Subject: Servo motors for our rental robots

We rent small two-axis handling robots to packing halls, and need a matched pair of brushed DC servo motors with built-in encoders for each. We expect to take 5,000 pairs a year. Price matters: a solid mid-range product, neither the cheapest nor a showpiece.

Each motor must give 110 W at 48 V and 3.2 A: 0.34 N m continuously at 3,000 rpm, 3.4 N m for a moment when starting, and 5,000 rpm in fast moves. Our existing drive has a 75 V bus and allows 30 A for 50 ms. It reads 1,000 lines a turn, A, B and index, over RS-422, and supplies 5 V at up to 0.2 A.

The motor bolts to a 250 x 250 x 6 mm aluminium plate with a 54 mm square flange, a 50 h7 pilot 2 mm high, and four M4 screws on a 60 mm circle. The shaft is 7 h6 with a flat, and ends 25 mm from the mounting face. Our pulley puts up to 60 N across its end and 25 N along it, either way.

Behind the face there is room for 140 mm. The body must stay within the flange's square, except on the cable side, where outlets may rise 35 mm from the axis. Each motor may weigh 1.4 kg with its cables. One encoder tail must reach 80 mm, the other 300 mm.

The halls are indoors, up to 40 C, dusty, with some oil on the cables. Customers are rough: cables get tugged, so allow 50 N. Our technicians must change worn brushes with a screwdriver while the motor stays bolted on, and brush dust must not spoil the encoder. Emissions must meet IEC 61000-6-4.

We understand you have a motor maker's usual works and suppliers: electronics assembly, winding, presswork, grinding, machining, plastics and rubber, castings and forgings, gear cutting, painting and plating, and catalogue components.

The designer's answer:

**1. What the brief comes down to**

- Continuous duty: 0.34 N m at 3,000 rpm is 0.34 x 314 = 107 W, nominally 110 W. This case sets the heat.
- Starting: 3.4 N m is ten times the rated torque. It sets the flux, the housing joints and the brush current.
- Shaft: 60 N at the tip acts 34.9 mm ahead of the front bearing's middle. With 83.1 mm between bearings, the front one carries 60 x (83.1 + 34.9) / 83.1 = 85 N.
- Room: 54 mm square and 140 mm long. The width turns out to be the tighter limit.

**2. Four strong magnets, because the square is small**

Ferrite magnets are cheaper, but their remanence is about 0.4 T against 0.92 T for samarium-cobalt. For the same torque, the 44 mm core would grow to about 100 mm and the motor to about 180 mm. I choose four SmCo arcs, nearly 3.5 mm thick, with a 0.5 mm air gap to a 34 mm core.

Two poles would need only a simple winding, but each pole's flux would double, and so would the steel that carries it. With four poles of 0.73 mWb, half of each passes through a shell with a 4.5 mm wall. Counting the thinner ends, that is 0.365 mWb / 217 mm² = 1.7 T. Two poles would need about 9 mm of wall, so a 60 mm body. The four-pole shell is 51 mm across.

**3. A winding matched to the drive**

Thirteen coils of 23 turns make 598 conductors in a wave winding. The ideal constant is 598 x 4 x 0.73 mWb / (4π) = 0.139 N m/A. Skew and commutation leave an estimated 0.12.

- Rated: 3.2 A x 0.12 = 0.38 N m, and an estimated 0.36 after iron and friction losses.
- Voltage: 38 V generated, 7 V in the hot 2.1 ohm winding and 2 V at the brushes make 47 V.
- At 5,000 rpm and rated current: 63 + 7 + 2 = 72 V, just inside the 75 V bus.
- Peak: 30 A x 0.12 = 3.6 N m, less some saturation. The hot winding, 2.06 ohm before rounding, takes 62 V of the bus and the brushes 2 V, so this torque exists only below 11 / 0.12 = 92 rad/s, about 900 rpm. That suits starting.

The core is 88 laminations of 0.5 mm, skewed by one slot to reduce cogging.

**4. Brushes that come out from outside**

Brushes on an internal plate would be cheaper, but changing them would mean removing the encoder and opening the motor. Instead, each brush slides in a brass guide under a slotted screw cap.

The wave winding needs only two brushes, 90 degrees apart. Both sit on the side away from the cables, on the body's diagonals, where the square has room. Each is 2.5 mm wide, less than a 3.4 mm commutator bar, so it doesn't short coils under the poles. At 3.2 A its 17 mm² carries about 19 A/cm². A moulded sleeve insulates each guide from the bracket.

**5. Holding the housing together**

At its ends the shell has only 2 mm of wall outside the registers, too little for M3 screws. Two long M3 screws therefore run through the 20 degree gaps between magnets, from the rear bracket into the front one. They are stainless so that the magnets don't pull them aside.

At 1.1 N m each clamps with about 1.1 / (0.2 x 0.003) = 1.8 kN. With friction of 0.12 at a radius of 24.5 mm, the joint holds 3,670 x 0.12 x 0.0245 = 10.8 N m, three times the peak. Keys set the brush angle and the flange angle; they don't carry the torque.

**6. Shaft and bearings**

The C45 shaft is 7 mm at the pulley. Taken as only 6.5 mm round at the flat, it sees 16 x 3,400 / (π x 6.5³) = 63 MPa at peak torque, against about 200 MPa at yield in shear. The 60 N bends it most at the front bearing: 32 x 60 x 34.9 / (π x 8³) = 42 MPa. Even tripled for the sharp shoulder there, that is half of C45's roughly 250 MPa in reversed bending.

The front bearing is a 608, whose catalogue rating of about 3.3 kN is far above 85 N. It slides under a 30 N wave washer. The rear 607 is bonded against a shoulder and locates the shaft. The washer's 30 N exceeds the 25 N pull, so the shaft stays seated.

**7. An encoder behind a wall**

Putting the disc in the brush chamber would shorten the motor, but carbon would settle on the glass. There is length to spare, so the encoder sits behind the rear bracket's end wall. A collar on the disc's hub runs 0.4 mm from the bracket and covers the shaft opening.

A lamp shines through the 26 mm disc onto a photodiode array 0.5 mm away. One moulded support carries lamp and board, and centres on a pilot turned in the bracket. 
The sensor's signals are neither square nor strong enough for the drive's RS-422 inputs. On the board, three comparators square them and a line driver sends each out as a pair. Both chips are rated for 125 C, like the lamp and sensor, as the 85 C there is only an estimate. With up to about 3.5 V across the usual 100 ohm in the drive, each pair takes 35 mA. The lamp takes 20 mA, the sensor 5 mA and the comparators 1 mA, so the circuit needs 3 x 35 + 26 = 131 mA, or about 0.13 A.

**8. Cables that get tugged**

The power leads are potted into an outlet. The encoder cable has a crimped steel ferrule, 12 mm across, behind a 10 mm slot in the cover. A rubber grommet seals it, and a fork on the support stops twist. The power leads pass twice through a ferrite sleeve, and the encoder's shield ends in a ring terminal, both against interference.

**9. Making 10,000 motors a year**

- Brackets: die-cast A380, which repays its tools at this volume. Bearing seats and spigots are turned; draft and stock are allowed for.
- Encoder cover: die-cast zinc, used without machining.
- Shell: turned from steel tube, with both registers in one chucking.
- Shaft: turned, knurled, milled and ground.
- Laminations: stamped, then baked into a stack.
- Magnet ring, sleeves, outlet and optics support: moulded in flame-retardant PBT-GF30.
- Brush guides: turned and broached brass. Caps: moulded phenolic with a chased thread.
- Encoder hub: turned aluminium. Grommet: moulded nitrile rubber. Board: FR4.
- Bought: magnets, commutator, brushes, bearings, disc, lamp, sensor, the board's chips, screws, ferrites and connectors.

**10. Assembly and service**

1. Press core and commutator on the shaft, wind, varnish, skim the commutator and balance. Add the bearings.
2. Fit the magnet ring in the shell, bond the magnets, then magnetise them.
3. Bond the brush holders and outlet into the rear bracket, fit the leads and pot them while it is empty.
4. Bond in the armature's rear bearing, guide the shell over, add shim, washer and front bracket, and tighten the tie screws.
5. Fit brushes and caps, and run in.
6. Fit optics support, hub with disc, board, cable and cover.

For service, unscrew a cap and lift out the brush. Opening the motor itself means removing the encoder first.

**11. Check against the brief**

- 110 W and 0.34 N m at 3,000 rpm, 48 V, 3.2 A: to be tested; I calculate 0.36 N m, or 113 W, at 47 V.
- 3.4 N m peak: to be tested, and only below about 900 rpm. Saturation may take 0.2 N m at most; its share must be worked out first.
- 5,000 rpm: to be tested; I calculate 72 V of the 75 V bus, from an estimated constant. Please confirm your drive's highest output voltage before the turns are fixed.
- Encoder: 1,000 lines and index met by the disc; signals and supply to be tested, with an estimated 0.13 A of 0.2 A.
- Flange, pilot, holes and shaft: met as drawn, with a 54 mm square, a 49.99 x 2 mm pilot, four 4.5 mm holes on 60 mm, and a 6.995 mm shaft ending at 25 mm.
- Length: met, 125.5 mm of 140. Cable side: met, 31.5 mm of 35 to the top of the potting. Elsewhere the 51 mm body is inside the square.
- Mass: estimated 1.2 kg against 1.4 kg; to be weighed.
- Shaft loads: met, with 42 MPa in bending and 85 N on the front bearing. Along the shaft, the preload takes the pull and the rear shoulder the push.
- Encoder tails: met, about 110 and 370 mm for 80 and 300.
- 40 C: to be tested. Losses are about 21 W in copper, 6 W at the brushes and 8 W in iron and friction. On your plate I estimate 85 C at the encoder.
- 50 N cable pull and emissions: to be tested.
- Oil on the cables: not shown. The grommet is nitrile, but an oil-resistant jacket has still to be specified.
- Brush change in place: met, given access to the caps; the 7.8 mm terminal passes the M9 thread's 8.5 mm bore.
- Brush dust: the wall and collar stop most of it, but the 0.4 mm gap is not a seal; to be tested. If carbon reaches the disc, the 607 needs rubber seals.
- Price: not costed; suppliers' quotes are needed before release.

Weak spots: there is no shaft seal, so oil and hall dust at the pulley could enter. This stays open: a sealed 608 of the same size must replace the shielded one, and isn't in the model yet. Without the aluminium plate, the continuous current drops to an estimated 2.2 A, or about 0.24 N m after losses.

design.py (build123d, millimetres) builds the pieces and their assembly, and ends with product, the parts list, where each made piece names the folder of its shop programs. Its other words: bodies: what moves as one, the first standing still; joins: how the copies of a body hold; joints: a tree, each at 0 in the pose drawn; cables: drawn only; order: each copy with the way it comes from, and how far; show: about six seconds of the product at work; part_of: the larger machine; yearly: how many are made in a year; spec: the ratings, loads, sizes and flows of such a product; drives: what moves each axis. Part 1 of 2:

FILE: design.py
"""Two brushed DC servo motors, 110 W, 48 V, on the 54 mm flange, each with a 1000-line encoder and its harness."""

import functools
import math

from build123d import *


# In a motor's own frame z runs rearward from the mounting face and y points up; angles count from +x, seen from the rear.

# Outside
BODY_D = 51
SHELL_Z = 13
REAR_Z = 66.5
COVER_Z = 96.5
MOTOR_L = 125.5
CHAMFER = 0.3
STOCK = 0.5  # machining stock on the castings
CAST_R = 0.8  # inside corners of the castings
RIB_R = 0.6  # roots of the ribs inside them
MOULD_R = 0.4  # inside corners of the mouldings
DRAFT = 3  # degrees, on short cores and pockets
MOULD_DRAFT = 1  # degrees

# Front bracket: 54 mm servo flange, pilot 50 h7, four holes for M4 on a 60 mm circle
FLANGE = 54
FLANGE_T = 5
FLANGE_R = 7
FLANGE_DRAFT = 2
MOUNT_PCD = 60
MOUNT_HOLE = 4.5
PILOT_D = 49.99
PILOT_H = 2
POCKET_OUT_D = 47
POCKET_IN_D = 26.5
POCKET_Z = 4.5
POCKET_R = 1.5
RIB_W = 6.5
RECESS_D = 22.5
RECESS_Z = 3.5
SHAFT_HOLE = 9
FRONT_FLOOR_Z = 7.5
FRONT_HUB_D = 27
FRONT_HUB_Z = 13.6
FRONT_SEAT_D = 22.01  # H6, the outer ring slides
WASHER_Z = 5
RIB_CORE = (5.5, 2.6)  # slot that hollows each rib from behind
RIB_CORE_Z = 1
FRONT_KEY_AT = (0, 21.3)  # cast key that enters the magnet ring, and so sets the flange square to the outlets and its threads under the tie screws

# Shell and field: four samarium-cobalt arcs, bonded between the teeth of a keyed ring and only then magnetised, north and south in turn
SHELL_BORE = 42
REGISTER_D = 47  # H7
REGISTER_L = 2.5
SPIGOT_D = 46.97
SPIGOT_L = 2.3
SPIGOT_BORE = 43.6
KEY_D = 3  # cast key that sets the brush angle
KEY_AT = (0, -21.3)
KEY_L = 1.6
NOTCH_D = 3.4  # one for that key, and one in line with it for the magnet ring's lug
NOTCH_L = 2
POLES = 4
MAGNET_ARC = 70
MAGNET_RING = (37, 46.85, 2)  # inside, outside, plate
RING_RIM = (1.5, 4.5)  # wall and height; the front spigot traps it
RING_TOOTH_L = 6
RING_PLAY = 0.08  # at each flank of a magnet and each side of the lug
RING_GAP = 3.4  # for the tie screws and the front key
RING_GAP_END = 21.2  # how far out the screws' gaps reach
AIR_GAP = 0.5
GLUE = 0.02  # bond line
TIE_R = 19.2  # two screws between the magnets, stainless so that these don't pull them aside; at 1.1 N m they clamp the shell against three times the peak torque
TIE_Z = 89.5
TIE_L = 80
TIE_SCREW_THREAD = 18
TIE_BOSS_D = 7
TIE_THREAD = 6.8
TIE_DRILLED = 8
TIE_GUIDE = (3.2, 5.4, 76)  # hole, rib, and where it begins: holds the tip within 1 mm of its thread

# Screws: clearance hole, tap drill, countersink and pitch by thread
CLEAR = {2.5: 2.9, 3: 3.4}
TAP_DRILL = {2.5: 2.05, 3: 2.5}
COUNTERSINK = {2.5: 3.3, 3: 4.4}
PITCH = {2.5: 0.45, 3: 0.5}

# Armature: 13 wave-wound coils of 23 turns of 0.4 wire fill the slots to 73%. With 0.73 mWb a pole that is 0.12 N m/A, and 1.5 ohms cold, 2.1 hot:
# 0.36 N m at 3000 rpm on 47 V and 3.2 A, and 3.4 N m for a moment on 30 A, which takes 62 V when hot.
# The rating holds up to 40 C with the flange on an aluminium plate 250 x 250 x 6: the 35 W of losses then bring the encoder to 85 C. In free air it holds for 2.2 A.
# The sheets drop from the die onto a mandrel whose helical blade in one slot gives the skew; their varnish is baked, and the stack is pressed on in one stroke.
CORE_D = 34
CORE_Z = 20
CORE_BORE = 10
SHEET = 0.5
SHEETS = 88
CORE_L = SHEETS * SHEET
SLOTS = 13
SKEW = 360 / SLOTS
TOOTH_W = 3.7
SLOT_ROOT = 9.5
SLOT_R = 0.25
SLOT_TOP = 16
SLOT_NECK = 16.3
SLOT_MOUTH = 1.6
LINING = (0.08, 0.28)  # the epoxy coat lies between these distances from the slot's wall
END_COAT = 0.25
COPPER_INSET = 0.35
COIL_TOP = 15.65
HEAD_L = 5.5  # end windings
HEAD_R = 3.5

# Shaft: 7 h6 with a flat, 25 from the mounting face
SHAFT_D = 7
SHAFT_OUT = 25
STEP_Z = -4
FLAT_L = 15.5
FLAT_DEPTH = 0.5
FLAT_R = 2  # its run-out
CENTRE_D = 2.5
REAR_CENTRE_D = 3.6
TIGHT = 0.006  # k5 on the journals
PRESS = 0.04  # interference of the core on its knurl
COMM_PRESS = 0.02  # 25 MPa in the commutator's resin, a third of what it bears
COLLAR_D = 11.5
CORE_SEAT_END = 66
COMM_BORE = 9
SHAFT_END_Z = 101
HUB_THREAD = 5.5
HUB_DRILLED = 7

# Bearings: bore, outside, width, outside of the inner ring, ball
BEARING_608 = (8, 22, 7, 12.5, 4)
BEARING_607 = (7, 19, 6, 10.8, 3.5)
RACE_PLAY = 0.02
WAVE_WASHER = (17.8, 21.6, 0.3, 1.2)  # inside, outside, sheet, height as fitted
WAVE_WASHER_FREE = 2.06  # gives 30 N
PRELOAD_SHIM = (17.8, 21.8, 0.2)  # keeps the crests off the aluminium, and is chosen to set their height
FRONT_BEARING_Z = WASHER_Z + PRELOAD_SHIM[2] + WAVE_WASHER[3]
REAR_BEARING_Z = 90

# Commutator, a moulded hook type as sold. It is pressed on by a tool that sets its hooks to the slots, and skimmed true to the journals after winding.
COMM_D = 16
COMM_SKIM = 0.15  # stock on the radius
BAR_Z = 73.5
BAR_L = 14.5
BAR_T = 1.2
BAR_GAP = 0.5
DOVETAIL = (1, 1.7, 0.9)  # neck, foot, depth: buried in the resin under each bar
HOOK = (1.6, 0.8, 2)  # width, thickness, leg; it lies back over its own bar, which takes the push of the fusing electrode
HOOK_R = 0.5
RESIN = (14.3, 1.5, 0.5)  # diameter between the bars, and how far it stands out at the front and at the rear

# Rear bracket
REAR_DRAFT = 0.9
REAR_CORE_DRAFT = 1.8
REAR_FLOOR_Z = 94.5
REAR_HUB_D = 24.5
REAR_HUB_Z = 89.6
REAR_SEAT_D = 19.02  # the outer ring is bonded
RELIEF = (16, 0.4)  # clears the inner ring
LIP_HOLE = 10.6
ENCODER_Z = 98
OPTICS_PILOT = (12.98, 1.5)  # centres the optics support on the bearing
COVER_SPIGOT_D = 46
TIE_SEAT_D = 6
REAR_BOSS_Z = 87
BOSS_D = 6
PAD_W = 18
PAD_L = 28

# Brush gear: two brushes a pole pitch apart, underneath; heights count from the motor's axis
BRUSH_ANGLES = (225, 315)
BRUSH_Z = 82
BRUSH = (2.5, 7, 8)  # round the commutator, along it, long: narrower than a bar, so that it shorts coils only between the poles
BRUSH_EDGE = 0.5
BRUSH_PLAY = 0.15
BRUSH_SPRING = (3.4, 0.25, 8)  # outside, wire, turns
BRUSH_SPRING_FREE = 9.5
SPRING_BORE = 3.7  # through the middle of the brush's slot, where it guides the spring
BRUSH_BRAID = (2.5, 0.8, 2.5)  # coiled inside the spring, so that it follows the wear
TERMINAL = (7.8, 0.5)
GUIDE_D = 10
GUIDE_HEAD_D = 11
GUIDE_TIP = 10
GUIDE_SHOULDER = 18.5
GUIDE_FLOOR = 19.5
GUIDE_TOP = 24.5
GUIDE_MOUTH = 10  # countersink that leads the terminal in
SLOT_LEAD = (0.4, 1.6)  # chamfer that leads the brush in, and the radius of its corners
GROOVE_ROOT = 9.2
CLIP_GROOVE = (13, 3)  # height, width
ANCHOR_GROOVE = (17, 1.3)  # the sleeve's melt fills it
CLIP = (0.4, 2.8, 8)  # strip, width, mouth: crimped on the lead, and pushed into the groove from the bracket's open end
CLIP_GRIP = 0.4  # drawn free: the groove spreads it by so much
CLIP_BARREL = (1.3, 2.3, 5)  # bore, outside, length
CAP_THREAD = (9, 0.5)  # M9 x 0.5, six turns
CAP_MINOR = 8.5
CAP_RELIEF = (9.2, 1.3)
CAP_NECK = (8.2, 1.3)
CAP_HEAD_D = 10.6
CAP_UNDER = GUIDE_TOP + 0.5  # the head stays clear by twice the scatter, so that the foot always clamps the terminal
CAP_TOP = 26.5
CAP_SLOT = (7.5, 1.2, 1.2)
SLEEVE_D = 13
SLEEVE_PLAY = 0.15  # filled with epoxy
SLEEVE_LUG = (2.5, 7.5)  # hole and its distance: keeps the brush square to the bars, as the mould holds the guide on a pin in its slot
SLEEVE_TIP = 15.5
SLEEVE_HEAD_D = 14.5
SLEEVE_SEAT = 24.5
SLEEVE_TOP = 25.5
SLEEVE_SPOT_D = 15

# Outlet of the power leads
OUTLET = (20, 9)
OUTLET_Z = 87
OUTLET_TOP = 28.5
WELL = (16.5, 6.5, 1.7)
WELL_LIP = (0.7, 0.4)  # width, height
POTTING_DOME = 1.2
POTTING_CREEP = 3  # up the leads
OUTLET_HOLE = 8
OUTLET_BORE = 5.8
OUTLET_FLOOR = 1.5  # with a close hole for each lead: it keeps the liquid resin out of the brush chamber
NIPPLE_TIP = 21.5
LEAD_D = 2.1
LEAD_X = 1.6
LEAD_WEDGED = (13.55, 91.8)  # radius and z at which each lead is pushed in between the bearing hub and a tie screw's boss, behind all that turns

# Encoder cover and its grommet
COVER_DRAFT = 0.6
COVER_CORE_DRAFT = 1.1
COVER_WALL = 2
COVER_END = 3
COVER_PLAY = 0.08  # on the spigot
COVER_EDGE_R = 2.5
COVER_SCREW_R = 20.5
COVER_SCREW_ANGLES = (135, 255, 15)
COVER_SCREW_Z = 122
COVER_SCREW_L = 30
COVER_WASHER = (2.6, 5.1, 0.6)  # DIN 127 B
COVER_GUIDE = (2.7, 5.2, 106)  # hole and rib at their front end, and where that lies: holds the tip within 0.5 mm of its thread
COVER_GUIDE_DRAFT = 1.3
COVER_THREAD = 7.2
COVER_DRILLED = 8.2
SCALLOP_R = 5.2
SCALLOP_AT = 22
SCALLOP_SLOPE = 38
SCALLOP_BLEND = 3
CABLE_D = 6
CABLE_Z = 107
GROMMET_PAD_W = 15
GROMMET_NECK_W = 10
GROMMET_LIP_W = 13
GROMMET_HEIGHTS = (20.5, 22, 24, 26, 30)  # lip, inside and outside of the wall, pad, cone
GROMMET_CONE = (10.5, 7.6)
GROMMET_SQUEEZE = 0.25  # by the cable and by the slot
GROMMET_GRIP = 0.1  # on each face of the wall, so that the cover slides on and off by hand
CRIMP_RING = (7.2, 2.5)  # across the flats of its hexagon crimp, length
CRIMP_FLANGE = (12, 0.5)  # the cover's wall takes a pull on the cable, the support's fork a push

# Encoder.
# Its phases are interleaved at a quarter of the line pitch, so it bears an offset of 0.2 without trimming; pilot, pegs and placing hold it within 0.1.
HUB_NOSE_D = 10
HUB_COLLAR_D = 12
HUB_COLLAR_L = 1.5
HUB_GAP = 0.4  # under the collar, which is a dust trap: the rear bearing takes thrust both ways, and lets the shaft move 0.15 at most
HUB_BODY_D = 11
HUB_BORE = 7.02
HUB_SCREW_Z = 104.5
HUB_SCREW_L = 8
HUB_COUNTERBORE = 6
DISC = (8, 26, 1)
DISC_GAP = 0.5  # to the sensor; a pull on the shaft widens it
TRACK_AT = (0, -11)
LED = (4.7, 5, 1.3)  # TO-18: can, its height, lens
LED_FLANGE = (5.4, 0.4)
LED_LEGS = (2.54, 0.45, 2.8)  # pitch, wire, length
LED_Z = 102.5
TOWER_D = 7.6
TOWER_GAP = 1  # to the disc
SUPPORT = (13.08, 37, 2)  # bore, outside, plate
SUPPORT_SCREW_R = 19
SUPPORT_SCREW_L = 6
SUPPORT_WASHER = (2.7, 6, 0.5)  # ISO 7089; 14 MPa on the plastic at 0.15 N m
SUPPORT_BOSS_Z = 93.5
SUPPORT_PIN = (2.5, 2)  # a single pin, so that the support fits one way only
SUPPORT_PIN_R = 15.5
PIN_PLAY = 0.2
PIN_HOLE_L = 2.3
GUARD = (28, 30.4)  # wall round the disc, up to the board: keeps the wires off the glass
FORK = (7.4, 12)  # gap and width: holds the cable's ferrule by its flats against twist
LED_NOTCH = (3.6, 3.5)
POST_R = 17.5
POST_D = 4.8
POST_HOLE = (1.8, 7.5)
PEG = (2, 1.5)  # hole in the board, height
PEG_PLAY = 0.08
PEG_R = 16.5
PEG_ANGLES = (205, 335)
PEG_RIB_W = 3
BOARD_Z = 112.5
BOARD_D = 42
BOARD_T = 1.6
BOARD_FLAT = 15.5  # the wires pass these two edges
BOARD_NOTCH = 6.6
BOARD_HOLE = 2.5
SENSOR = (3, 3, 0.9)
SOCKET = (4.5, 4.05, 4.25)  # JST GH: width beyond its contacts, depth, height
SOCKET_PITCH = 1.25
SOCKET_AT = (0, 10)
LED_SOCKET_AT = (0, -9)
SO_CASE = (3.9, 1.75, 6)  # width, height, across the leads
SO_LEAD = (1.27, 0.4, 0.2)  # pitch, width, thickness
COMPARATOR = (14, 8.65)  # leads, length of the case
DRIVER = (16, 9.9)
COMPARATOR_AT = (-6.5, -2.5)  # both chips lie clear of the board plug's way in
DRIVER_AT = (6.5, -2.5)
CAPACITOR = (1.25, 2, 0.9)
CAPACITORS = [(-13, -2.5), (13, -2.5)]  # one beside each chip
RESISTOR = (3.2, 1.6, 0.6)
RESISTOR_AT = (6.5, -10)
PLUG_OUT = 2
CORES = 8
CORE_WIRE_D = 0.8
CORE_LOOP_Z = 121  # the cores loop over their socket, with 20 mm of slack for lifting the cover

# Labels, left blank: from z, to z, first angle, arc
LABEL_T = 0.1
RATING_LABEL = (29, 54, 35, 125)
WARNING_LABEL = (36.5, 47, 161, 26)
ENCODER_LABEL = (79, 91, 25, 41)

# Harness
FERRITE = (9.5, 17.5, 28.5)
POWER_PLUG = (9, 6.5, 19)
POWER_PITCH = 4
CONTACT_DEPTH = 6  # how far a lead goes into its plug
ENCODER_PLUG = (17.5, 7, 19)
ENCODER_PLUG_NOSE = (20.5, 8, 9.5)
ENCODER_PITCH = 2.5
RETAINER_L = 1.5
SHRINK = (7.4, 15)
TAPE_D = 8.5
RING_TERMINAL_HOLE = 3.2  # hole in the ring
RING_TERMINAL_B = 5.7  # ring's outer diameter
RING_TERMINAL_T = 0.75  # ring thickness
RING_TERMINAL_F = 5  # from the stud's axis to the sleeve
RING_TERMINAL_H = 10  # sleeve length
RING_TERMINAL_BARREL = 3.3  # barrel's outer diameter; its bore is BARREL - 2 T
RING_TERMINAL_BARRELL = 4.8  # barrel length
RING_TERMINAL_SLEEVE = 4.3  # sleeve diameter before crimping
TIE_STRAP = (2.5, 1)
TIE_HEAD = (5, 4.7, 3.6)
LOOP_R = (FERRITE[1] + LEAD_D) / 2 + 0.1  # each lead comes back along the ferrite's outside
THREADED_R = 2.7
LEAD_SPREAD = 1.15
LOOP_SPREAD = 7
LOOP_ANGLES = (90, 115)
LOOP_HANDS = (-1, 1)

FAR_AT = (-63, 8)
FAR_TURN = -5
FLAT_ANGLES = (-20, 0)


def tan(degrees):
    return math.tan(math.radians(degrees))


def polar(radius, degrees):
    return (radius * math.cos(math.radians(degrees)), radius * math.sin(math.radians(degrees)))


def rear_radius(z):
    """The tapered outside of the rear bracket."""
    return BODY_D / 2 - (z - REAR_Z) * tan(REAR_DRAFT)


def cover_radius(z):
    return rear_radius(COVER_Z) - (z - COVER_Z) * tan(COVER_DRAFT)


MOUNT_HOLES = [polar(MOUNT_PCD / 2, 45 + 90 * k) for k in range(4)]
TIE_ANGLES = (0, 180)
TIES = [polar(TIE_R, a) for a in TIE_ANGLES]
COVER_SCREWS = [polar(COVER_SCREW_R, a) for a in COVER_SCREW_ANGLES]
SUPPORT_SCREWS = [polar(SUPPORT_SCREW_R, a) for a in (45, 225)]
SUPPORT_PIN_AT = polar(SUPPORT_PIN_R, 315)
PEGS = [polar(PEG_R, a) for a in PEG_ANGLES]
POST_ANGLES = (0, 180)
POSTS = [polar(POST_R, a) for a in POST_ANGLES]
FRONT_SPIGOT_Z = SHELL_Z + SPIGOT_L
REAR_SPIGOT_Z = REAR_Z - SPIGOT_L
COLLAR_Z = FRONT_BEARING_Z + BEARING_608[2]
REAR_SHOULDER_Z = REAR_BEARING_Z + BEARING_607[2]
HUB_Z = REAR_SHOULDER_Z
PILOT_Z = ENCODER_Z + OPTICS_PILOT[1]
DISC_Z = BOARD_Z - SENSOR[2] - DISC_GAP - DISC[2]
ON_BASE = (Align.CENTER, Align.CENTER, Align.MIN)


def half_section(points, rounded=(), radius=CAST_R):
    """A sketch of (radius, z) corners, to be revolved about z; the corners counted in rounded get the radius."""
    with BuildSketch(Plane.XZ) as section:
        Polygon(*points, align=None)
        if rounded:
            fillet([section.vertices().sort_by_distance((*points[k], 0))[0] for k in rounded], radius)
    return section.sketch


def discs(places, diameter, z):
    """A sketch of equal circles at the height z."""
    with BuildSketch(Plane.XY.offset(z)) as circles:
        with Locations(*places):
            Circle(diameter / 2)
    return circles.sketch


def tapped(size, mouth_z, way, thread, drilled, mouth=0):
    """The room of a blind tapped hole on the z axis, with the drill's point, and countersunk if its mouth is given."""
    core = TAP_DRILL[size] / 2
    entry = [(mouth / 2, 0), (size / 2, (mouth - size) / 2)] if mouth else [(size / 2, 0)]
    steps = [(0, 0), *entry, (size / 2, thread), (core, thread), (core, drilled), (0, drilled + core / tan(59))]
    with BuildPart() as hole:
        revolve(half_section([(r, mouth_z + way * depth) for r, depth in steps]), Axis.Z)
    return hole.part


def spoke(inner, outer, width, angle, z):
    """A sketch of a radial rib at the height z, whose round ends have their centres at these two radii."""
    with BuildSketch(Plane.XY.offset(z)) as rib:
        with Locations(polar((inner + outer) / 2, angle)):
            SlotCenterToCenter(outer - inner, width, rotation=angle)
    return rib.sketch


def rib_roots(edges, front, back, wall):
    """The edges along which ribs between these two heights meet a wall of about that radius."""
    return [edge for edge in edges if front - 0.1 < edge.center().Z < back - 1 and abs(math.hypot(edge.center().X, edge.center().Y) - wall) < 0.7]


def radial(angle, z):
    """A plane on the motor's axis whose normal points outward at that angle; its x runs round the motor."""
    return Plane((0, 0, z), x_dir=(*polar(1, angle + 90), 0), z_dir=(*polar(1, angle), 0))


def make_ring(inside, outside, length):
    with BuildPart() as ring:
        with BuildSketch():
            Circle(outside / 2)
            Circle(inside / 2, mode=Mode.SUBTRACT)
        extrude(amount=length)
    return ring.part


# ---------------------------------------------------------------- housing


def rib_cores():
    with BuildPart() as cores:
        with BuildSketch(Plane.XY.offset(FRONT_FLOOR_Z + 1)):
            with PolarLocations((FRONT_HUB_D + SPIGOT_BORE) / 4, 4, 45):
                SlotOverall(*RIB_CORE)
        extrude(amount=RIB_CORE_Z - FRONT_FLOOR_Z - 1, taper=DRAFT + 1)
    return cores.part


@functools.cache
def front_casting():
    """The front bracket as it leaves the die, which parts at the flange's rear face."""
    slope, seat, hub = tan(DRAFT), FRONT_SEAT_D / 2 - STOCK, FRONT_HUB_D / 2
    barrel = BODY_D / 2 + (SHELL_Z - FLANGE_T) * tan(FLANGE_DRAFT)
    with BuildPart() as casting:
        with BuildSketch(Plane.XY.offset(FLANGE_T)):
            RectangleRounded(FLANGE, FLANGE, FLANGE_R)
        extrude(amount=-FLANGE_T - STOCK, taper=FLANGE_DRAFT)
        revolve(half_section([(0, -PILOT_H), (PILOT_D / 2 + STOCK - 0.1, -PILOT_H), (PILOT_D / 2 + STOCK, -STOCK), (0, -STOCK)]), Axis.Z)
        revolve(half_section([(0, FLANGE_T), (barrel, FLANGE_T), (BODY_D / 2 - STOCK * tan(FLANGE_DRAFT), SHELL_Z + STOCK), (SPIGOT_D / 2 + STOCK, SHELL_Z + STOCK),
                              (SPIGOT_D / 2 + STOCK - 0.1, FRONT_SPIGOT_Z), (0, FRONT_SPIGOT_Z)]), Axis.Z)
        fillet([e for e in casting.edges().filter_by(GeomType.CIRCLE) if abs(e.radius - barrel) < 0.01], CAST_R)
        # room for the end winding, round the bearing hub
        revolve(half_section([(SPIGOT_BORE / 2, FRONT_SPIGOT_Z), (SPIGOT_BORE / 2 - (FRONT_SPIGOT_Z - FRONT_FLOOR_Z) * slope, FRONT_FLOOR_Z),
                              (hub + (FRONT_HUB_Z - FRONT_FLOOR_Z) * slope * 1.5, FRONT_FLOOR_Z), (hub, FRONT_HUB_Z), (seat, FRONT_HUB_Z),
                              (seat - (FRONT_HUB_Z - WASHER_Z) * slope, WASHER_Z + STOCK), (SHAFT_HOLE / 2 - STOCK + 0.2, WASHER_Z + STOCK), (SHAFT_HOLE / 2 - STOCK, RECESS_Z),
                              (0, RECESS_Z), (0, FRONT_SPIGOT_Z)], rounded=(1, 2, 5)), Axis.Z, mode=Mode.SUBTRACT)
        extrude(discs(TIES, TIE_BOSS_D, FRONT_SPIGOT_Z), amount=FRONT_FLOOR_Z - FRONT_SPIGOT_Z - 0.5, taper=-DRAFT)
        extrude(discs([FRONT_KEY_AT], KEY_D, FRONT_SPIGOT_Z + KEY_L), amount=FRONT_FLOOR_Z - FRONT_SPIGOT_Z - KEY_L - 0.5, taper=-FLANGE_DRAFT)
        # centre recess, and four pockets between the diagonal ribs
        revolve(half_section([(0, -PILOT_H), (RECESS_D / 2, -PILOT_H), (RECESS_D / 2 - (RECESS_Z + PILOT_H) * slope * 1.5, RECESS_Z), (0, RECESS_Z)], rounded=(2,)), Axis.Z, mode=Mode.SUBTRACT)
        with BuildSketch(Plane.XY.offset(-PILOT_H)) as pockets:
            Circle(POCKET_OUT_D / 2)
            Circle(POCKET_IN_D / 2, mode=Mode.SUBTRACT)
            for diagonal in (45, 135):
                Rectangle(MOUNT_PCD, RIB_W, rotation=diagonal, mode=Mode.SUBTRACT)
            fillet(pockets.vertices(), POCKET_R)
        extrude(amount=POCKET_Z + PILOT_H, taper=DRAFT + 1, mode=Mode.SUBTRACT)
        fillet(casting.edges().filter_by_position(Axis.Z, POCKET_Z - 0.01, POCKET_Z + 0.01), CAST_R)
        add(rib_cores(), mode=Mode.SUBTRACT)
    return casting.part


def make_front_bracket():
    pilot, spigot, seat = PILOT_D / 2, SPIGOT_D / 2, FRONT_SEAT_D / 2
    with BuildPart() as bracket:
        add(front_casting())
        # mounting face and pilot
        revolve(half_section([(FLANGE, 0), (pilot, 0), (pilot, CHAMFER - PILOT_H), (pilot - CHAMFER, -PILOT_H), (FLANGE, -PILOT_H)]), Axis.Z, mode=Mode.SUBTRACT)
        # shoulder and spigot for the shell
        revolve(half_section([(FLANGE, SHELL_Z), (spigot, SHELL_Z), (spigot, FRONT_SPIGOT_Z - CHAMFER), (spigot - CHAMFER, FRONT_SPIGOT_Z), (FLANGE, FRONT_SPIGOT_Z)]), Axis.Z, mode=Mode.SUBTRACT)
        # bearing seat and shaft hole
        revolve(half_section([(0, 0), (SHAFT_HOLE / 2, 0), (SHAFT_HOLE / 2, WASHER_Z), (seat, WASHER_Z), (seat, FRONT_HUB_Z - CHAMFER), (seat + CHAMFER, FRONT_HUB_Z), (0, FRONT_HUB_Z)]), Axis.Z, mode=Mode.SUBTRACT)
        with Locations(Plane.YX):
            with Locations(*MOUNT_HOLES):
                CounterSinkHole(MOUNT_HOLE / 2, MOUNT_HOLE / 2 + CHAMFER, FLANGE_T, 90)
        with Locations(*TIES):
            add(tapped(3, FRONT_SPIGOT_Z, -1, TIE_THREAD, TIE_DRILLED, COUNTERSINK[3]), mode=Mode.SUBTRACT)
    return bracket.part


SHELL_L = REAR_Z - SHELL_Z
FRONT_REGISTER_L = CORE_Z - SHELL_Z  # it takes the magnet ring as well


def make_shell():
    outside, register, bore = BODY_D / 2, REGISTER_D / 2, SHELL_BORE / 2
    front, rear = ([(bore, deep), (register, deep), (register, CHAMFER), (register + CHAMFER, 0), (outside - CHAMFER, 0), (outside, CHAMFER)] for deep in (FRONT_REGISTER_L, REGISTER_L))
    with BuildPart() as shell:
        revolve(half_section(front + [(r, SHELL_L - z) for r, z in reversed(rear)]), Axis.Z)
        extrude(discs([KEY_AT], NOTCH_D, SHELL_L - REGISTER_L), amount=-NOTCH_L, mode=Mode.SUBTRACT)
        extrude(discs([KEY_AT], NOTCH_D, FRONT_REGISTER_L), amount=NOTCH_L, mode=Mode.SUBTRACT)
    return shell.part


def ring_tooth():
    """A tooth on +x that fills the gap between two magnets; its tip has lead-ins for them."""
    inner, outer, half = MAGNET_RING[0] / 2 + 0.1, SHELL_BORE / 2 - 0.3, (360 / POLES - MAGNET_ARC) / 2
    with BuildPart() as tooth:
        with BuildSketch():
            Polygon(*mirrored([(x, RING_PLAY - x * tan(half)) for x in (inner, outer)]), align=None)
        extrude(amount=RING_TOOTH_L, taper=MOULD_DRAFT)
        chamfer([edge for edge in tooth.edges().group_by(Axis.Z)[-1] if abs(edge.center().Y) > 1], CHAMFER)
    return tooth.part


def screw_way():
    """The gap through the ring and the tooth on +x, which leads a tie screw to its thread."""
    half, slope = RING_GAP / 2, tan(MOULD_DRAFT)
    side = [(half + RING_RIM[1] * slope, -RING_RIM[1]), (half, 0), (half + (RING_TOOTH_L - 1) * slope, RING_TOOTH_L - 1), (half + 0.5, RING_TOOTH_L)]
    with BuildPart() as room:
        with BuildSketch(Plane.YZ.offset(RING_GAP_END)):
            Polygon(*side, *[(-y, z) for y, z in reversed(side)], align=None)
        extrude(amount=-TIE_BOSS_D)
    return room.part


def make_magnet_ring():
    """It seats in the shell's front register and is the magnets' end stop; z = 0 is the face that they meet."""
    (inside, outside, plate), (wall, high), slope = MAGNET_RING, RING_RIM, tan(MOULD_DRAFT)
    rim = outside / 2 - wall
    with BuildPart() as ring:
        revolve(half_section([(inside / 2, 0), (outside / 2, 0), (outside / 2 - high * slope, -high), (rim, -high), (rim - (high - plate) * slope, -plate),
                              (inside / 2 + plate * slope, -plate)], rounded=(4,), radius=MOULD_R), Axis.Z)
        with PolarLocations(0, POLES):
            add(ring_tooth())
        with PolarLocations(0, len(TIES)):
            add(screw_way(), mode=Mode.SUBTRACT)
        # lug for the shell's notch
        extrude(discs([KEY_AT], NOTCH_D - 2 * RING_PLAY, 0), amount=KEY_L, taper=MOULD_DRAFT)
        # fork for the front bracket's key
        with BuildSketch(Plane.XY.offset(-plate)):
            with Locations((0, inside / 2 + 0.2)):
                Rectangle(RING_GAP + 2 * wall, rim + 0.4 - inside / 2, align=(Align.CENTER, Align.MIN))
        extrude(amount=plate - high, taper=MOULD_DRAFT)
        with BuildSketch(Plane.XY.offset(-plate)):
            with Locations(FRONT_KEY_AT):
                Rectangle(RING_GAP - RING_PLAY, TIE_BOSS_D)
        extrude(amount=plate - high, taper=-MOULD_DRAFT, mode=Mode.SUBTRACT)
    return ring.part


def make_magnet():
    inside, outside = CORE_D / 2 + AIR_GAP, SHELL_BORE / 2 - GLUE
    with BuildPart() as magnet:
        revolve(half_section([(inside + 0.5, 0), (outside, 0), (outside, CORE_L), (inside + 0.5, CORE_L), (inside, CORE_L - 0.5), (inside, 0.5)]), Axis.Z, MAGNET_ARC)
    return magnet.part


def tie_cores():
    with BuildPart() as cores:
        extrude(discs(TIES, TIE_SEAT_D - STOCK, ENCODER_Z + STOCK), amount=TIE_Z - ENCODER_Z, taper=DRAFT + 1)
        fillet(cores.edges().group_by(Axis.Z)[0], CAST_R)
    return cores.part


@functools.cache
def rear_casting():
    """The rear bracket as it leaves the die, which parts at the shoulder for the shell."""
    slope, parting, seat, hub = tan(DRAFT), REAR_Z - STOCK, REAR_SEAT_D / 2 - STOCK, REAR_HUB_D / 2
    with BuildPart() as casting:
        revolve(half_section([(0, REAR_SPIGOT_Z), (SPIGOT_D / 2 + STOCK - 0.1, REAR_SPIGOT_Z), (SPIGOT_D / 2 + STOCK, parting), (rear_radius(parting), parting),
                              (rear_radius(COVER_Z + STOCK), COVER_Z + STOCK), (COVER_SPIGOT_D / 2 + STOCK, COVER_Z + STOCK), (COVER_SPIGOT_D / 2 + STOCK - 0.1, ENCODER_Z + STOCK),
                              (OPTICS_PILOT[0] / 2 + STOCK, ENCODER_Z + STOCK), (OPTICS_PILOT[0] / 2 + STOCK - 0.1, PILOT_Z + STOCK), (0, PILOT_Z + STOCK)]), Axis.Z)
        # a flat pad for each brush holder
        with BuildSketch(Plane.XY.offset(parting)) as pads:
            for angle in BRUSH_ANGLES:
                with Locations(polar(BODY_D / 2 - 4 + 0.1, angle)):
                    RectangleRounded(8, PAD_W, 1.2, rotation=angle)
        extrude(amount=PAD_L, taper=REAR_DRAFT)
        # brush chamber with the bearing hub
        revolve(half_section([(0, REAR_SPIGOT_Z), (SPIGOT_BORE / 2, REAR_SPIGOT_Z), (SPIGOT_BORE / 2 - (REAR_FLOOR_Z - REAR_SPIGOT_Z) * tan(REAR_CORE_DRAFT), REAR_FLOOR_Z),
                              (hub + (REAR_FLOOR_Z - REAR_HUB_Z) * slope * 1.5, REAR_FLOOR_Z), (hub, REAR_HUB_Z), (seat, REAR_HUB_Z),
                              (seat - (REAR_SHOULDER_Z - REAR_HUB_Z) * slope * 1.3, REAR_SHOULDER_Z - STOCK), (LIP_HOLE / 2 - STOCK + 0.3, REAR_SHOULDER_Z - STOCK),
                              (LIP_HOLE / 2 - STOCK - 0.1, PILOT_Z + STOCK), (0, PILOT_Z + STOCK)], rounded=(2, 3, 6)), Axis.Z, mode=Mode.SUBTRACT)
        for places, diameter, z in ((TIES, TIE_SEAT_D + 2.6, REAR_BOSS_Z), (COVER_SCREWS, BOSS_D - 0.6, REAR_BOSS_Z), (SUPPORT_SCREWS, BOSS_D - 1, SUPPORT_BOSS_Z)):
            extrude(discs(places, diameter, z), amount=REAR_FLOOR_Z + 0.5 - z, taper=-DRAFT - 1)
        for angle in TIE_ANGLES:
            extrude(spoke(TIE_R, SPIGOT_BORE / 2 - 0.5, TIE_GUIDE[1], angle, TIE_GUIDE[2]), amount=REAR_BOSS_Z - TIE_GUIDE[2], taper=-REAR_CORE_DRAFT)
        fillet(rib_roots(casting.edges(), TIE_GUIDE[2], REAR_BOSS_Z, SPIGOT_BORE / 2), RIB_R)
        extrude(discs([KEY_AT], KEY_D, REAR_SPIGOT_Z - KEY_L), amount=REAR_FLOOR_Z + 0.5 - REAR_SPIGOT_Z + KEY_L, taper=-REAR_CORE_DRAFT)
        add(tie_cores(), mode=Mode.SUBTRACT)
    return casting.part


def make_rear_bracket():
    spigot, seat, cover, pilot = SPIGOT_D / 2, REAR_SEAT_D / 2, COVER_SPIGOT_D / 2, OPTICS_PILOT[0] / 2
    with BuildPart() as bracket:
        add(rear_casting())
        # shoulder and spigot for the shell
        revolve(half_section([(BODY_D, REAR_Z), (spigot, REAR_Z), (spigot, REAR_SPIGOT_Z + CHAMFER), (spigot - CHAMFER, REAR_SPIGOT_Z), (BODY_D, REAR_SPIGOT_Z)]), Axis.Z, mode=Mode.SUBTRACT)
        # bearing seat, the encoder's pilot and face, and the spigot for its cover
        revolve(half_section([(0, REAR_HUB_Z), (seat + CHAMFER, REAR_HUB_Z), (seat, REAR_HUB_Z + CHAMFER), (seat, REAR_SHOULDER_Z), (RELIEF[0] / 2, REAR_SHOULDER_Z),
                              (RELIEF[0] / 2, REAR_SHOULDER_Z + RELIEF[1]), (LIP_HOLE / 2, REAR_SHOULDER_Z + RELIEF[1]), (LIP_HOLE / 2, PILOT_Z), (pilot - CHAMFER, PILOT_Z),
                              (pilot, PILOT_Z - CHAMFER), (pilot, ENCODER_Z), (cover - CHAMFER, ENCODER_Z), (cover, ENCODER_Z - CHAMFER), (cover, COVER_Z), (BODY_D, COVER_Z),
                              (BODY_D, PILOT_Z + 1), (0, PILOT_Z + 1)]), Axis.Z, mode=Mode.SUBTRACT)
        for places, diameter, z in ((TIES, TIE_SEAT_D, TIE_Z), (TIES, TIE_GUIDE[0], TIE_GUIDE[2]), (SUPPORT_SCREWS, 2.5, SUPPORT_BOSS_Z), ([SUPPORT_PIN_AT], SUPPORT_PIN[0], ENCODER_Z - PIN_HOLE_L)):
            extrude(discs(places, diameter, z), amount=ENCODER_Z - z, mode=Mode.SUBTRACT)
        with Locations(Plane.XY.offset(ENCODER_Z)):
            with Locations(*SUPPORT_SCREWS, SUPPORT_PIN_AT):
                CounterSinkHole(2.5 / 2, COUNTERSINK[2.5] / 2, 1, 90)
        with Locations(*COVER_SCREWS):
            add(tapped(2.5, ENCODER_Z, -1, COVER_THREAD, COVER_DRILLED, COUNTERSINK[2.5]), mode=Mode.SUBTRACT)
        for angle in BRUSH_ANGLES:
            with Locations(radial(angle, BRUSH_Z).offset(SLEEVE_SEAT + 2)):
                CounterBoreHole(SLEEVE_D / 2, SLEEVE_SPOT_D / 2, 2, SLEEVE_SEAT + 2 - SLEEVE_TIP)
                with Locations((0, SLEEVE_LUG[1])):
                    Hole(SLEEVE_LUG[0] / 2, 2)
        with Locations(radial(90, OUTLET_Z).offset(BODY_D / 2 - 3)):
            Cylinder(OUTLET_HOLE / 2, 8, mode=Mode.SUBTRACT)
    return bracket.part


def cover_form(depth):
    """The cover's outside (depth 0), its inside (depth 1), or a face between them."""
    draft, side, end = COVER_DRAFT + depth * (COVER_CORE_DRAFT - COVER_DRAFT), depth * COVER_WALL, depth * COVER_END
    mouth, top = cover_radius(COVER_Z) - depth * (COVER_WALL - COVER_PLAY), MOTOR_L - end
    with BuildPart() as form:
        revolve(half_section([(0, COVER_Z), (mouth, COVER_Z), (mouth - (top - COVER_Z) * tan(draft), top), (0, top)], rounded=(2,), radius=max(COVER_EDGE_R - side, CAST_R)), Axis.Z)
        with Locations(*[polar(SCALLOP_AT, a) for a in COVER_SCREW_ANGLES]):
            add(scallop(end), mode=Mode.SUBTRACT)
    return form.part


def scallop(more):
    """The dish that a screw's head lies in, grown by more."""
    radius, floor, rise = SCALLOP_R + more * tan(SCALLOP_SLOPE / 2), COVER_SCREW_Z - more, MOTOR_L + 0.5 - COVER_SCREW_Z
    with BuildPart() as room:
        revolve(half_section([(0, floor), (radius, floor), (radius + rise / tan(SCALLOP_SLOPE), floor + rise), (0, floor + rise)], rounded=(1,), radius=SCALLOP_BLEND + more), Axis.Z)
    return room.part


def tongue(width, low, high, front=COVER_Z):
    """A prism that is round about the cable and runs forward to front, between two heights; its sides have draft."""
    reach = CABLE_Z - front
    with BuildPart() as prism:
        with BuildSketch(radial(90, CABLE_Z).offset(low)):
            with BuildLine():
                side = polar(width / 2, 2)
                ThreePointArc(side, (0, width / 2), (-side[0], side[1]))
                foot = side[0] + (reach + side[1]) * tan(2)
                Polyline((-side[0], side[1]), (-foot, -reach), (foot, -reach), side)
            make_face()
        extrude(amount=high - low)
    return prism.part


def wall_flat(height, slope):
    """All that lies above a flat which starts behind the bracket's spigot and leans by slope."""
    start, length = ENCODER_Z + 0.1, MOTOR_L - ENCODER_Z
    with BuildPart() as flat:
        with BuildSketch(Plane.YZ):
            Polygon((height, start), (BODY_D, start), (BODY_D, start + length), (height - length * tan(slope), start + length), align=None)
        extrude(amount=GROMMET_PAD_W, both=True)
    return flat.part


def grommet_seat():
    """The slot in the cover's wall and the flat round it."""
    lip, inside, outside, pad, cone = GROMMET_HEIGHTS
    with BuildPart() as seat:
        add(tongue(GROMMET_PAD_W + 0.2, outside - 1, cone))
        with BuildSketch(Plane.YZ):
            Polygon((0, COVER_Z), (outside - 0.2, COVER_Z), (outside - 0.2 + 20 * tan(COVER_CORE_DRAFT), COVER_Z + 20), (0, COVER_Z + 20), align=None)
        extrude(amount=GROMMET_PAD_W, both=True, mode=Mode.SUBTRACT)
        add(tongue(GROMMET_NECK_W, lip, outside + 0.5))
    return seat.part


def cover_holes():
    """The screws' holes, which narrow toward the bracket."""
    hole, _, front = COVER_GUIDE
    with BuildPart() as holes:
        extrude(discs(COVER_SCREWS, hole, front), amount=COVER_SCREW_Z - front, taper=-COVER_GUIDE_DRAFT)
    return holes.part


def make_encoder_cover():
    with BuildPart() as room:
        add(cover_form(1))
        add(wall_flat(GROMMET_HEIGHTS[1] + 0.2, COVER_CORE_DRAFT), mode=Mode.SUBTRACT)
        for angle in COVER_SCREW_ANGLES:
            extrude(spoke(COVER_SCREW_R, BODY_D / 2, COVER_GUIDE[1], angle, COVER_GUIDE[2]), amount=COVER_SCREW_Z - COVER_GUIDE[2], taper=-COVER_GUIDE_DRAFT, mode=Mode.SUBTRACT)
        fillet(rib_roots(room.edges(), COVER_GUIDE[2], COVER_SCREW_Z - COVER_END, cover_radius(COVER_Z) - COVER_WALL), RIB_R)
    with BuildPart() as cover:
        add(cover_form(0))
        add(room.part, mode=Mode.SUBTRACT)
        add(grommet_seat(), mode=Mode.SUBTRACT)
        add(cover_holes(), mode=Mode.SUBTRACT)
    return cover.part


def make_cable_grommet():
    """Drawn as moulded: cable and cover squeeze the wall of its neck by a fifth."""
    lip, inside, outside, pad, cone = GROMMET_HEIGHTS
    inside, outside, neck = inside + GROMMET_GRIP, outside - GROMMET_GRIP, GROMMET_NECK_W + 2 * GROMMET_SQUEEZE
    with BuildPart() as grommet:
        add(tongue(GROMMET_PAD_W, outside, pad))
        fillet([e for e in grommet.faces().sort_by(Axis.Y)[-1].edges() if e.center().Z > COVER_Z + 1], 1)
        add(tongue(neck, COVER_SPIGOT_D / 2, outside))
        with BuildPart():
            add(tongue(neck, inside, COVER_SPIGOT_D / 2))
            add(tongue(GROMMET_LIP_W, lip, inside))
            split(bisect_by=Plane.XY.offset(ENCODER_Z + 0.1))
        with Locations(radial(90, CABLE_Z).offset(pad)):
            Cone(GROMMET_CONE[0] / 2, GROMMET_CONE[1] / 2, cone - pad, align=ON_BASE)
            Cylinder(CABLE_D / 2 - GROMMET_SQUEEZE, 2 * (cone - lip), mode=Mode.SUBTRACT)
    return grommet.part


def make_crimp_ring():
    with BuildPart() as ring:
        with BuildSketch():
            RegularPolygon(CRIMP_RING[0] / 2, 6, major_radius=False, rotation=30)
            Circle(CABLE_D / 2, mode=Mode.SUBTRACT)
        extrude(amount=CRIMP_RING[1])
        with Locations((0, 0, CRIMP_RING[1] - CRIMP_FLANGE[1])):
            add(make_ring(CABLE_D, *CRIMP_FLANGE))
    return ring.part


OUTLET_SADDLE = rear_radius(OUTLET_Z - OUTLET[1] / 2)
WELL_TOP = OUTLET_TOP + WELL_LIP[1]
WELL_FLOOR = NIPPLE_TIP + OUTLET_FLOOR
LEAD_HOLES = [(-LEAD_X, 0), (LEAD_X, 0)]


def make_lead_outlet():
    """Its z points away from the motor's axis, which runs along its y."""
    with BuildPart() as outlet:
        with BuildSketch(Plane.XY.offset(OUTLET_TOP)):
            RectangleRounded(*OUTLET, 0.5)
        extrude(amount=-6, taper=-1.5)
        with BuildSketch(Plane.XY.offset(OUTLET_TOP)):
            SlotOverall(WELL[0] + 2 * WELL_LIP[0], WELL[1] + 2 * WELL_LIP[0])
        extrude(amount=WELL_LIP[1], taper=DRAFT)
        Cylinder(OUTLET_SADDLE, 2 * OUTLET[1], rotation=(90, 0, 0), mode=Mode.SUBTRACT)
        extrude(discs([(0, 0)], OUTLET_HOLE - 0.25, NIPPLE_TIP), amount=OUTLET_SADDLE + 0.5 - NIPPLE_TIP, taper=-MOULD_DRAFT)
        add(well(), mode=Mode.SUBTRACT)
        extrude(discs(LEAD_HOLES, LEAD_D, WELL_FLOOR), amount=-OUTLET_FLOOR, taper=-2 * DRAFT, mode=Mode.SUBTRACT)  # the leads go in from below
    return outlet.part


def well():
    with BuildPart() as room:
        with BuildSketch(Plane.XY.offset(WELL_TOP)):
            SlotOverall(*WELL[:2])
        extrude(amount=-WELL[2] - WELL_LIP[1], taper=DRAFT)
        fillet(room.edges().group_by(Axis.Z)[0], MOULD_R / 2)
        extrude(discs([(0, 0)], OUTLET_BORE, OUTLET_TOP - 1), amount=WELL_FLOOR + 1 - OUTLET_TOP, taper=MOULD_DRAFT)
    return room.part


def make_potting():
    """It fills well and bore down to the floor, and grips both leads all round."""
    with BuildPart() as potting:
        add(well())
        with BuildSketch(Plane.XY.offset(WELL_TOP)):
            SlotOverall(*WELL[:2])
        extrude(amount=POTTING_DOME - WELL_LIP[1])
        fillet(potting.faces().sort_by(Axis.Z)[-1].edges(), POTTING_DOME - WELL_LIP[1] - 0.1)
        with BuildSketch(Plane.XY.offset(OUTLET_TOP + POTTING_CREEP)):
            SlotCenterToCenter(2 * LEAD_X, LEAD_D + 0.8)
        extrude(amount=POTTING_DOME - POTTING_CREEP, taper=-25)
        extrude(discs(LEAD_HOLES, LEAD_D, NIPPLE_TIP), amount=OUTLET_TOP, mode=Mode.SUBTRACT)
    return potting.part


def make_label(sizes, radius):
    front, back, _, arc = sizes
    with BuildPart() as label:
        revolve(half_section([(radius(front), 0), (radius(front) + LABEL_T, 0), (radius(back) + LABEL_T, back - front), (radius(back), back - front)]), Axis.Z, arc)
    return label.part


# ---------------------------------------------------------------- armature

SHAFT_STEPS = [(SHAFT_D - 0.005, STEP_Z), (BEARING_608[0] + TIGHT, COLLAR_Z), (COLLAR_D, CORE_Z), (CORE_BORE + PRESS, CORE_SEAT_END),
               (CORE_BORE - 0.1, BAR_Z - RESIN[1]), (COMM_BORE + COMM_PRESS, REAR_BEARING_Z), (BEARING_607[0] + TIGHT, SHAFT_END_Z)]  # diameter, and where it ends


def shaft_outline():
    """Corners (radius, z) from the tip to the rear end, with a lead-in on every edge but the commutator's shoulder."""
    points = [(SHAFT_STEPS[0][0] / 2 - STOCK, -SHAFT_OUT), (SHAFT_STEPS[0][0] / 2, STOCK - SHAFT_OUT)]
    for (d, z), (following, _) in zip(SHAFT_STEPS, SHAFT_STEPS[1:]):
        r, s = d / 2, following / 2
        if abs(r - s) < CHAMFER:
            points += [(r, z - 1), (s, z)]
        elif abs(r - s) < STOCK:
            points += [(r, z), (s, z)]
        else:
            points += [(r, z), (s - 0.2, z), (s, z + 0.2)] if s > r else [(r, z - 0.2), (r - 0.2, z), (s, z)]
    return points + [(SHAFT_STEPS[-1][0] / 2, SHAFT_END_Z - STOCK), (SHAFT_STEPS[-1][0] / 2 - STOCK, SHAFT_END_Z)]


def make_shaft():
    with BuildPart() as shaft:
        revolve(half_section([(0, CENTRE_D / 2 / tan(30) - SHAFT_OUT), (CENTRE_D / 2, -SHAFT_OUT), *shaft_outline(), (0, SHAFT_END_Z)]), Axis.Z)
        add(tapped(3, SHAFT_END_Z, -1, HUB_THREAD, HUB_DRILLED), mode=Mode.SUBTRACT)
        with Locations((0, 0, SHAFT_END_Z)):
            Cone(0, REAR_CENTRE_D / 2, REAR_CENTRE_D / 2 / tan(30), align=(Align.CENTER, Align.CENTER, Align.MAX), mode=Mode.SUBTRACT)
        with BuildSketch(Plane.YZ):
            with Locations((SHAFT_D / 2 - FLAT_DEPTH, FLAT_L + FLAT_R - SHAFT_OUT)):
                RectangleRounded(SHAFT_D, SHAFT_OUT, FLAT_R, align=(Align.MIN, Align.MAX))
        extrude(amount=SHAFT_D / 2, both=True, mode=Mode.SUBTRACT)
    return shaft.part


def slot_half_width(x, inset=0):
    """The teeth have parallel flanks."""
    return x * tan(SKEW / 2) - (TOOTH_W / 2 + inset) / math.cos(math.radians(SKEW / 2))


def mirrored(side):
    return side + [(x, -y) for x, y in reversed(side)]


def slot_outline(inset, top):
    """A slot that lies along +x, so far within its walls and cut off at top."""
    return mirrored([(x, -slot_half_width(x, inset)) for x in (SLOT_ROOT + inset, top)])


SLOT = mirrored([(SLOT_ROOT, -slot_half_width(SLOT_ROOT)), (SLOT_TOP, -slot_half_width(SLOT_TOP)), (SLOT_NECK, -SLOT_MOUTH / 2), (CORE_D / 2 + 0.4, -SLOT_MOUTH / 2)])


def make_lamination():
    with BuildSketch() as slot:
        Polygon(*SLOT, align=None)
        fillet(slot.vertices(), SLOT_R)
    with BuildPart() as lamination:
        with BuildSketch():
            Circle(CORE_D / 2)
            Circle(CORE_BORE / 2, mode=Mode.SUBTRACT)
            with PolarLocations(0, SLOTS):
                add(slot.sketch, mode=Mode.SUBTRACT)
        extrude(amount=SHEET)
    return lamination.part


def skewed(outline, beyond=0):
    """An outline carried through the core along a skewed slot, and so far beyond each end."""
    lead = SKEW / CORE_L
    with BuildSketch(Plane.XY.offset(-beyond)) as section:
        Polygon(*outline, align=None, rotation=-lead * beyond)
    return Solid.extrude_linear_with_rotation(section.sketch.face(), (0, 0, -beyond), (0, 0, CORE_L + 2 * beyond), SKEW + 2 * lead * beyond)


def make_slot_insulation():
    outer, inner = (slot_outline(inset, SLOT_TOP - 0.1) for inset in LINING)
    with BuildPart() as coat:
        for z, way, seat in ((0, -1, COLLAR_D), (CORE_L, 1, CORE_BORE + PRESS)):
            with BuildSketch(Plane.XY.offset(z)):
                Circle(SLOT_NECK)
                Circle(seat / 2, mode=Mode.SUBTRACT)
                with PolarLocations(0, SLOTS):
                    Polygon(*slot_outline(LINING[1] - 0.04, CORE_D / 2), align=None, mode=Mode.SUBTRACT)
            extrude(amount=way * END_COAT)
        with PolarLocations(0, SLOTS):
            add(skewed([*outer[2:], *outer[:2], *inner[1::-1], *inner[:1:-1]]))
    return coat.part


def make_slot_wedge():
    side = [(x, -slot_half_width(x, COPPER_INSET)) for x in (COIL_TOP, SLOT_TOP - 0.05)] + [(SLOT_NECK - 0.15, -SLOT_MOUTH / 2 + 0.1)]
    with BuildPart() as wedge:
        add(skewed(mirrored(side)))
    return wedge.part


HOOK_X = COMM_D / 2 + HOOK_R + GLUE / 2


def make_winding():
    """The coils as one body: their sides in the slots, both heads, and a loop round each hook. Single turns are not drawn."""
    reach = BAR_Z - CORE_Z
    with BuildPart() as winding:
        for z, way, seat in ((0, -1, COLLAR_D), (CORE_L, 1, CORE_BORE)):
            near, far = z + way * END_COAT, z + way * HEAD_L
            revolve(half_section([(seat / 2 + 0.5, near), (COIL_TOP + 0.15, near), (COIL_TOP + 0.15, far), (seat / 2 + 0.5, far)], rounded=(2,), radius=HEAD_R), Axis.Z)
        with PolarLocations(0, SLOTS):
            add(skewed(slot_outline(COPPER_INSET, COIL_TOP), beyond=1))
            add(hook_loop(CORE_L + HEAD_L - 1, reach))
    return winding.part


def hook_loop(start, end):
    side = HOOK[0] / 2 + 0.5
    with BuildPart() as loop:
        with Locations((HOOK_X, 0, end)):
            Cylinder(HOOK_R, 2 * side + 1, rotation=(90, 0, 0))
        extrude(discs([(HOOK_X, -side), (HOOK_X, side)], 0.8, start), amount=end - start)
    return loop.part

def plain_bar():
    """A bar and its dovetail. It lies on +x of the commutator's axis, with z from its front end."""
    (neck, foot, deep), root = DOVETAIL, COMM_D / 2 - BAR_T
    with BuildPart() as bar:
        with BuildSketch():
            Polygon(*mirrored([(x, BAR_GAP / 2 - x * tan(180 / SLOTS)) for x in (root, COMM_D)]), align=None)
            Circle(COMM_D / 2, mode=Mode.INTERSECT)
        extrude(amount=BAR_L)
        with BuildSketch(Plane.XY.offset(1)):
            Polygon(*mirrored([(root - deep, -foot / 2), (root, -neck / 2)]), align=None)
        extrude(amount=BAR_L - 2)
    return bar.part


def make_commutator_bar():
    """Its hook comes bent; the coil's wire is looped round it and fused."""
    wide, thick, leg = HOOK
    with BuildPart() as bar:
        add(plain_bar())
        with BuildSketch(Plane.XZ):
            with Locations((HOOK_X, 0)):
                Circle(HOOK_R + thick)
                Circle(HOOK_R + GLUE, mode=Mode.SUBTRACT)
                Rectangle(10, 10, align=(Align.CENTER, Align.MIN), mode=Mode.SUBTRACT)
            with Locations((HOOK_X + HOOK_R + thick, 0)):
                Rectangle(thick - GLUE, leg, align=(Align.MAX, Align.MIN))
        extrude(amount=wide / 2, both=True)
    return bar.part


def make_commutator_hub():
    outside, front, rear = RESIN
    bore = COMM_BORE / 2
    with BuildPart() as hub:
        revolve(half_section([(bore + CHAMFER, -front), (outside / 2, -front), (outside / 2, BAR_L + rear), (bore, BAR_L + rear), (bore, CHAMFER - front)]), Axis.Z)
        with PolarLocations(0, SLOTS):
            add(plain_bar(), mode=Mode.SUBTRACT)
    return hub.part


def make_inner_ring(bearing):
    bore, outside, width, shoulder, ball = bearing
    with BuildPart() as ring:
        add(make_ring(bore, shoulder, width))
        with Locations((0, 0, width / 2)):
            Torus((bore + outside) / 4, ball / 2 + RACE_PLAY, mode=Mode.SUBTRACT)
    return ring.part


def make_outer_ring(bearing):
    """With its shields and the track of its balls."""
    bore, outside, width, shoulder, ball = bearing
    r, inner, rim = outside / 2, shoulder / 2 + 0.1, outside / 2 - 1.4
    side = [(inner, 0.3), (rim, 0.3), (rim, 0), (r - 0.3, 0), (r, 0.3)]
    with BuildPart() as ring:
        revolve(half_section(side + [(x, width - z) for x, z in reversed(side)]), Axis.Z)
        with Locations((0, 0, width / 2)):
            Torus((bore + outside) / 4, ball / 2)
    return ring.part


def make_wave_washer():
    inside, outside, sheet, high = WAVE_WASHER
    wave = (high - sheet) / 2
    rims = [Edge.make_spline([(*polar(d / 2, a), wave + wave * math.cos(math.radians(3 * a))) for a in range(0, 360, 10)], periodic=True) for d in (inside, outside)]
    with BuildPart() as washer:
        extrude(Face.make_surface_from_curves(*rims), amount=sheet, dir=(0, 0, 1))
    return washer.part


# ---------------------------------------------------------------- brush gear: z points away from the motor's axis, which runs along y

BRUSH_BACK = math.sqrt(COMM_D**2 - BRUSH[0] ** 2) / 2 + BRUSH[2]
CAP_FOOT = GUIDE_FLOOR + TERMINAL[1]
CAP_NECK_Z = CAP_UNDER - CAP_NECK[1]
BRUSH_SLOT = (BRUSH[0] + BRUSH_PLAY, BRUSH[1] + BRUSH_PLAY)
CLIP_BARREL_X = (GROOVE_ROOT - CLIP_GRIP) / 2 + CLIP[0] + CLIP_BARREL[1] / 2 - 0.1


def guide_outline(*grooves):
    """Corners (radius, z) of the guide's outside, from its tip, with these grooves."""
    body, head, root = GUIDE_D / 2, GUIDE_HEAD_D / 2, GROOVE_ROOT / 2
    notches = [corner for z, wide in grooves for corner in ((body, z - wide / 2), (root, z - wide / 2), (root, z + wide / 2), (body, z + wide / 2))]
    return [(0, GUIDE_TIP), (body - CHAMFER, GUIDE_TIP), (body, GUIDE_TIP + CHAMFER), *notches, (body, GUIDE_SHOULDER), (head, GUIDE_SHOULDER), (head, GUIDE_TOP)]


def guide_room():
    """What the guide takes up in the sleeve's mould."""
    with BuildPart() as room:
        revolve(half_section([*guide_outline(ANCHOR_GROOVE), (0, GUIDE_TOP)]), Axis.Z)
    return room.part


def make_brush_sleeve():
    """Moulded over the guide's knurled head and into its groove."""
    outside, neck, head = (SLEEVE_D - SLEEVE_PLAY) / 2, GUIDE_D / 2 + 1.2, GUIDE_HEAD_D / 2
    with BuildPart() as sleeve:
        revolve(half_section([(0, SLEEVE_TIP), (neck - 0.1, SLEEVE_TIP), (neck, GUIDE_SHOULDER - 1.5), (outside, GUIDE_SHOULDER - 0.3), (outside, SLEEVE_SEAT),
                              (SLEEVE_HEAD_D / 2, SLEEVE_SEAT), (SLEEVE_HEAD_D / 2 - 0.05, SLEEVE_TOP), (head + 0.05, SLEEVE_TOP), (head, GUIDE_TOP),
                              (0, GUIDE_TOP)], rounded=(2,), radius=MOULD_R), Axis.Z)
        extrude(discs([(0, SLEEVE_LUG[1])], SLEEVE_LUG[0] - PIN_PLAY, SLEEVE_SEAT), amount=SLEEVE_TOP - SLEEVE_SEAT)
        add(guide_room(), mode=Mode.SUBTRACT)
    return sleeve.part


def make_brush_guide():
    thread, relief, mouth, (lead, corner) = CAP_THREAD[0] / 2, CAP_RELIEF[0] / 2, GUIDE_MOUTH / 2, SLOT_LEAD
    with BuildPart() as guide:
        revolve(half_section([*guide_outline(CLIP_GROOVE, ANCHOR_GROOVE), (mouth, GUIDE_TOP), (thread, GUIDE_TOP - mouth + thread), (thread, GUIDE_FLOOR + CAP_RELIEF[1]),
                              (relief, GUIDE_FLOOR + CAP_RELIEF[1]), (relief, GUIDE_FLOOR), (0, GUIDE_FLOOR)]), Axis.Z)
        Box(*BRUSH_SLOT, GUIDE_TOP, align=ON_BASE, mode=Mode.SUBTRACT)
        with BuildSketch(Plane.XY.offset(GUIDE_FLOOR)):
            RectangleRounded(BRUSH_SLOT[0] + 2 * lead, BRUSH_SLOT[1] + 2 * lead, corner)
        extrude(amount=-2 * lead, taper=45, mode=Mode.SUBTRACT)
        with Locations((0, 0, GUIDE_FLOOR)):
            CounterSinkHole(SPRING_BORE / 2, SPRING_BORE / 2 + lead, GUIDE_FLOOR, 90)
    return guide.part


def make_lead_clip():
    """Its z runs along the guide, from the middle of the groove; its mouth and the barrel for the lead's core face +y."""
    (strip, wide, mouth), (bore, outside, length), grip = CLIP, CLIP_BARREL, (GROOVE_ROOT - CLIP_GRIP) / 2
    with BuildPart() as clip:
        with BuildSketch():
            Circle(grip + strip)
            Circle(grip, mode=Mode.SUBTRACT)
            Polygon((0, 0), (mouth, math.sqrt(4 * grip**2 - mouth**2)), (0, 4 * grip), (-mouth, math.sqrt(4 * grip**2 - mouth**2)), align=None, mode=Mode.SUBTRACT)
        extrude(amount=wide / 2, both=True)
        with BuildSketch(Plane.XZ):
            with Locations((CLIP_BARREL_X, 0)):
                Circle(outside / 2)
                Circle(bore / 2, mode=Mode.SUBTRACT)
        extrude(amount=length / 2, both=True)
    return clip.part


def make_brush_cap():
    thread, neck = CAP_THREAD[0] / 2, CAP_NECK[0] / 2
    with BuildPart() as cap:
        revolve(half_section([(0, CAP_FOOT), (thread - 0.4, CAP_FOOT), (thread, CAP_FOOT + 0.4), (thread, CAP_NECK_Z), (neck, CAP_NECK_Z), (neck, CAP_UNDER),
                              (CAP_HEAD_D / 2, CAP_UNDER), (CAP_HEAD_D / 2 - 0.05, CAP_TOP), (0, CAP_TOP)]), Axis.Z)
        with BuildSketch(Plane.XY.offset(CAP_TOP)):
            SlotOverall(*CAP_SLOT[:2])
        extrude(amount=-CAP_SLOT[2], taper=DRAFT, mode=Mode.SUBTRACT)
    return cap.part


def make_brush():
    with BuildPart() as brush:
        with Locations((0, 0, BRUSH_BACK - BRUSH[2])):
            Box(*BRUSH, align=ON_BASE)
        chamfer(brush.edges().filter_by(Axis.Z), BRUSH_EDGE)
        Cylinder(COMM_D / 2, 2 * BRUSH[1], rotation=(90, 0, 0), mode=Mode.SUBTRACT)  # bedded to the commutator
    return brush.part


def coiled(outside, wire, turns):
    """A wire wound from the brush's back, where it starts on the long centre line, to its terminal."""
    rise = GUIDE_FLOOR - BRUSH_BACK - wire
    with BuildPart() as coil:
        with BuildLine():
            path = Helix(rise / turns, rise, (outside - wire) / 2, center=(0, 0, BRUSH_BACK + wire / 2), mode=Mode.PRIVATE).rotate(Axis.Z, 90)
            add(path)
        with BuildSketch(Plane(origin=path @ 0, z_dir=path % 0)):
            Circle(wire / 2)
        sweep(is_frenet=True)
    return coil.part
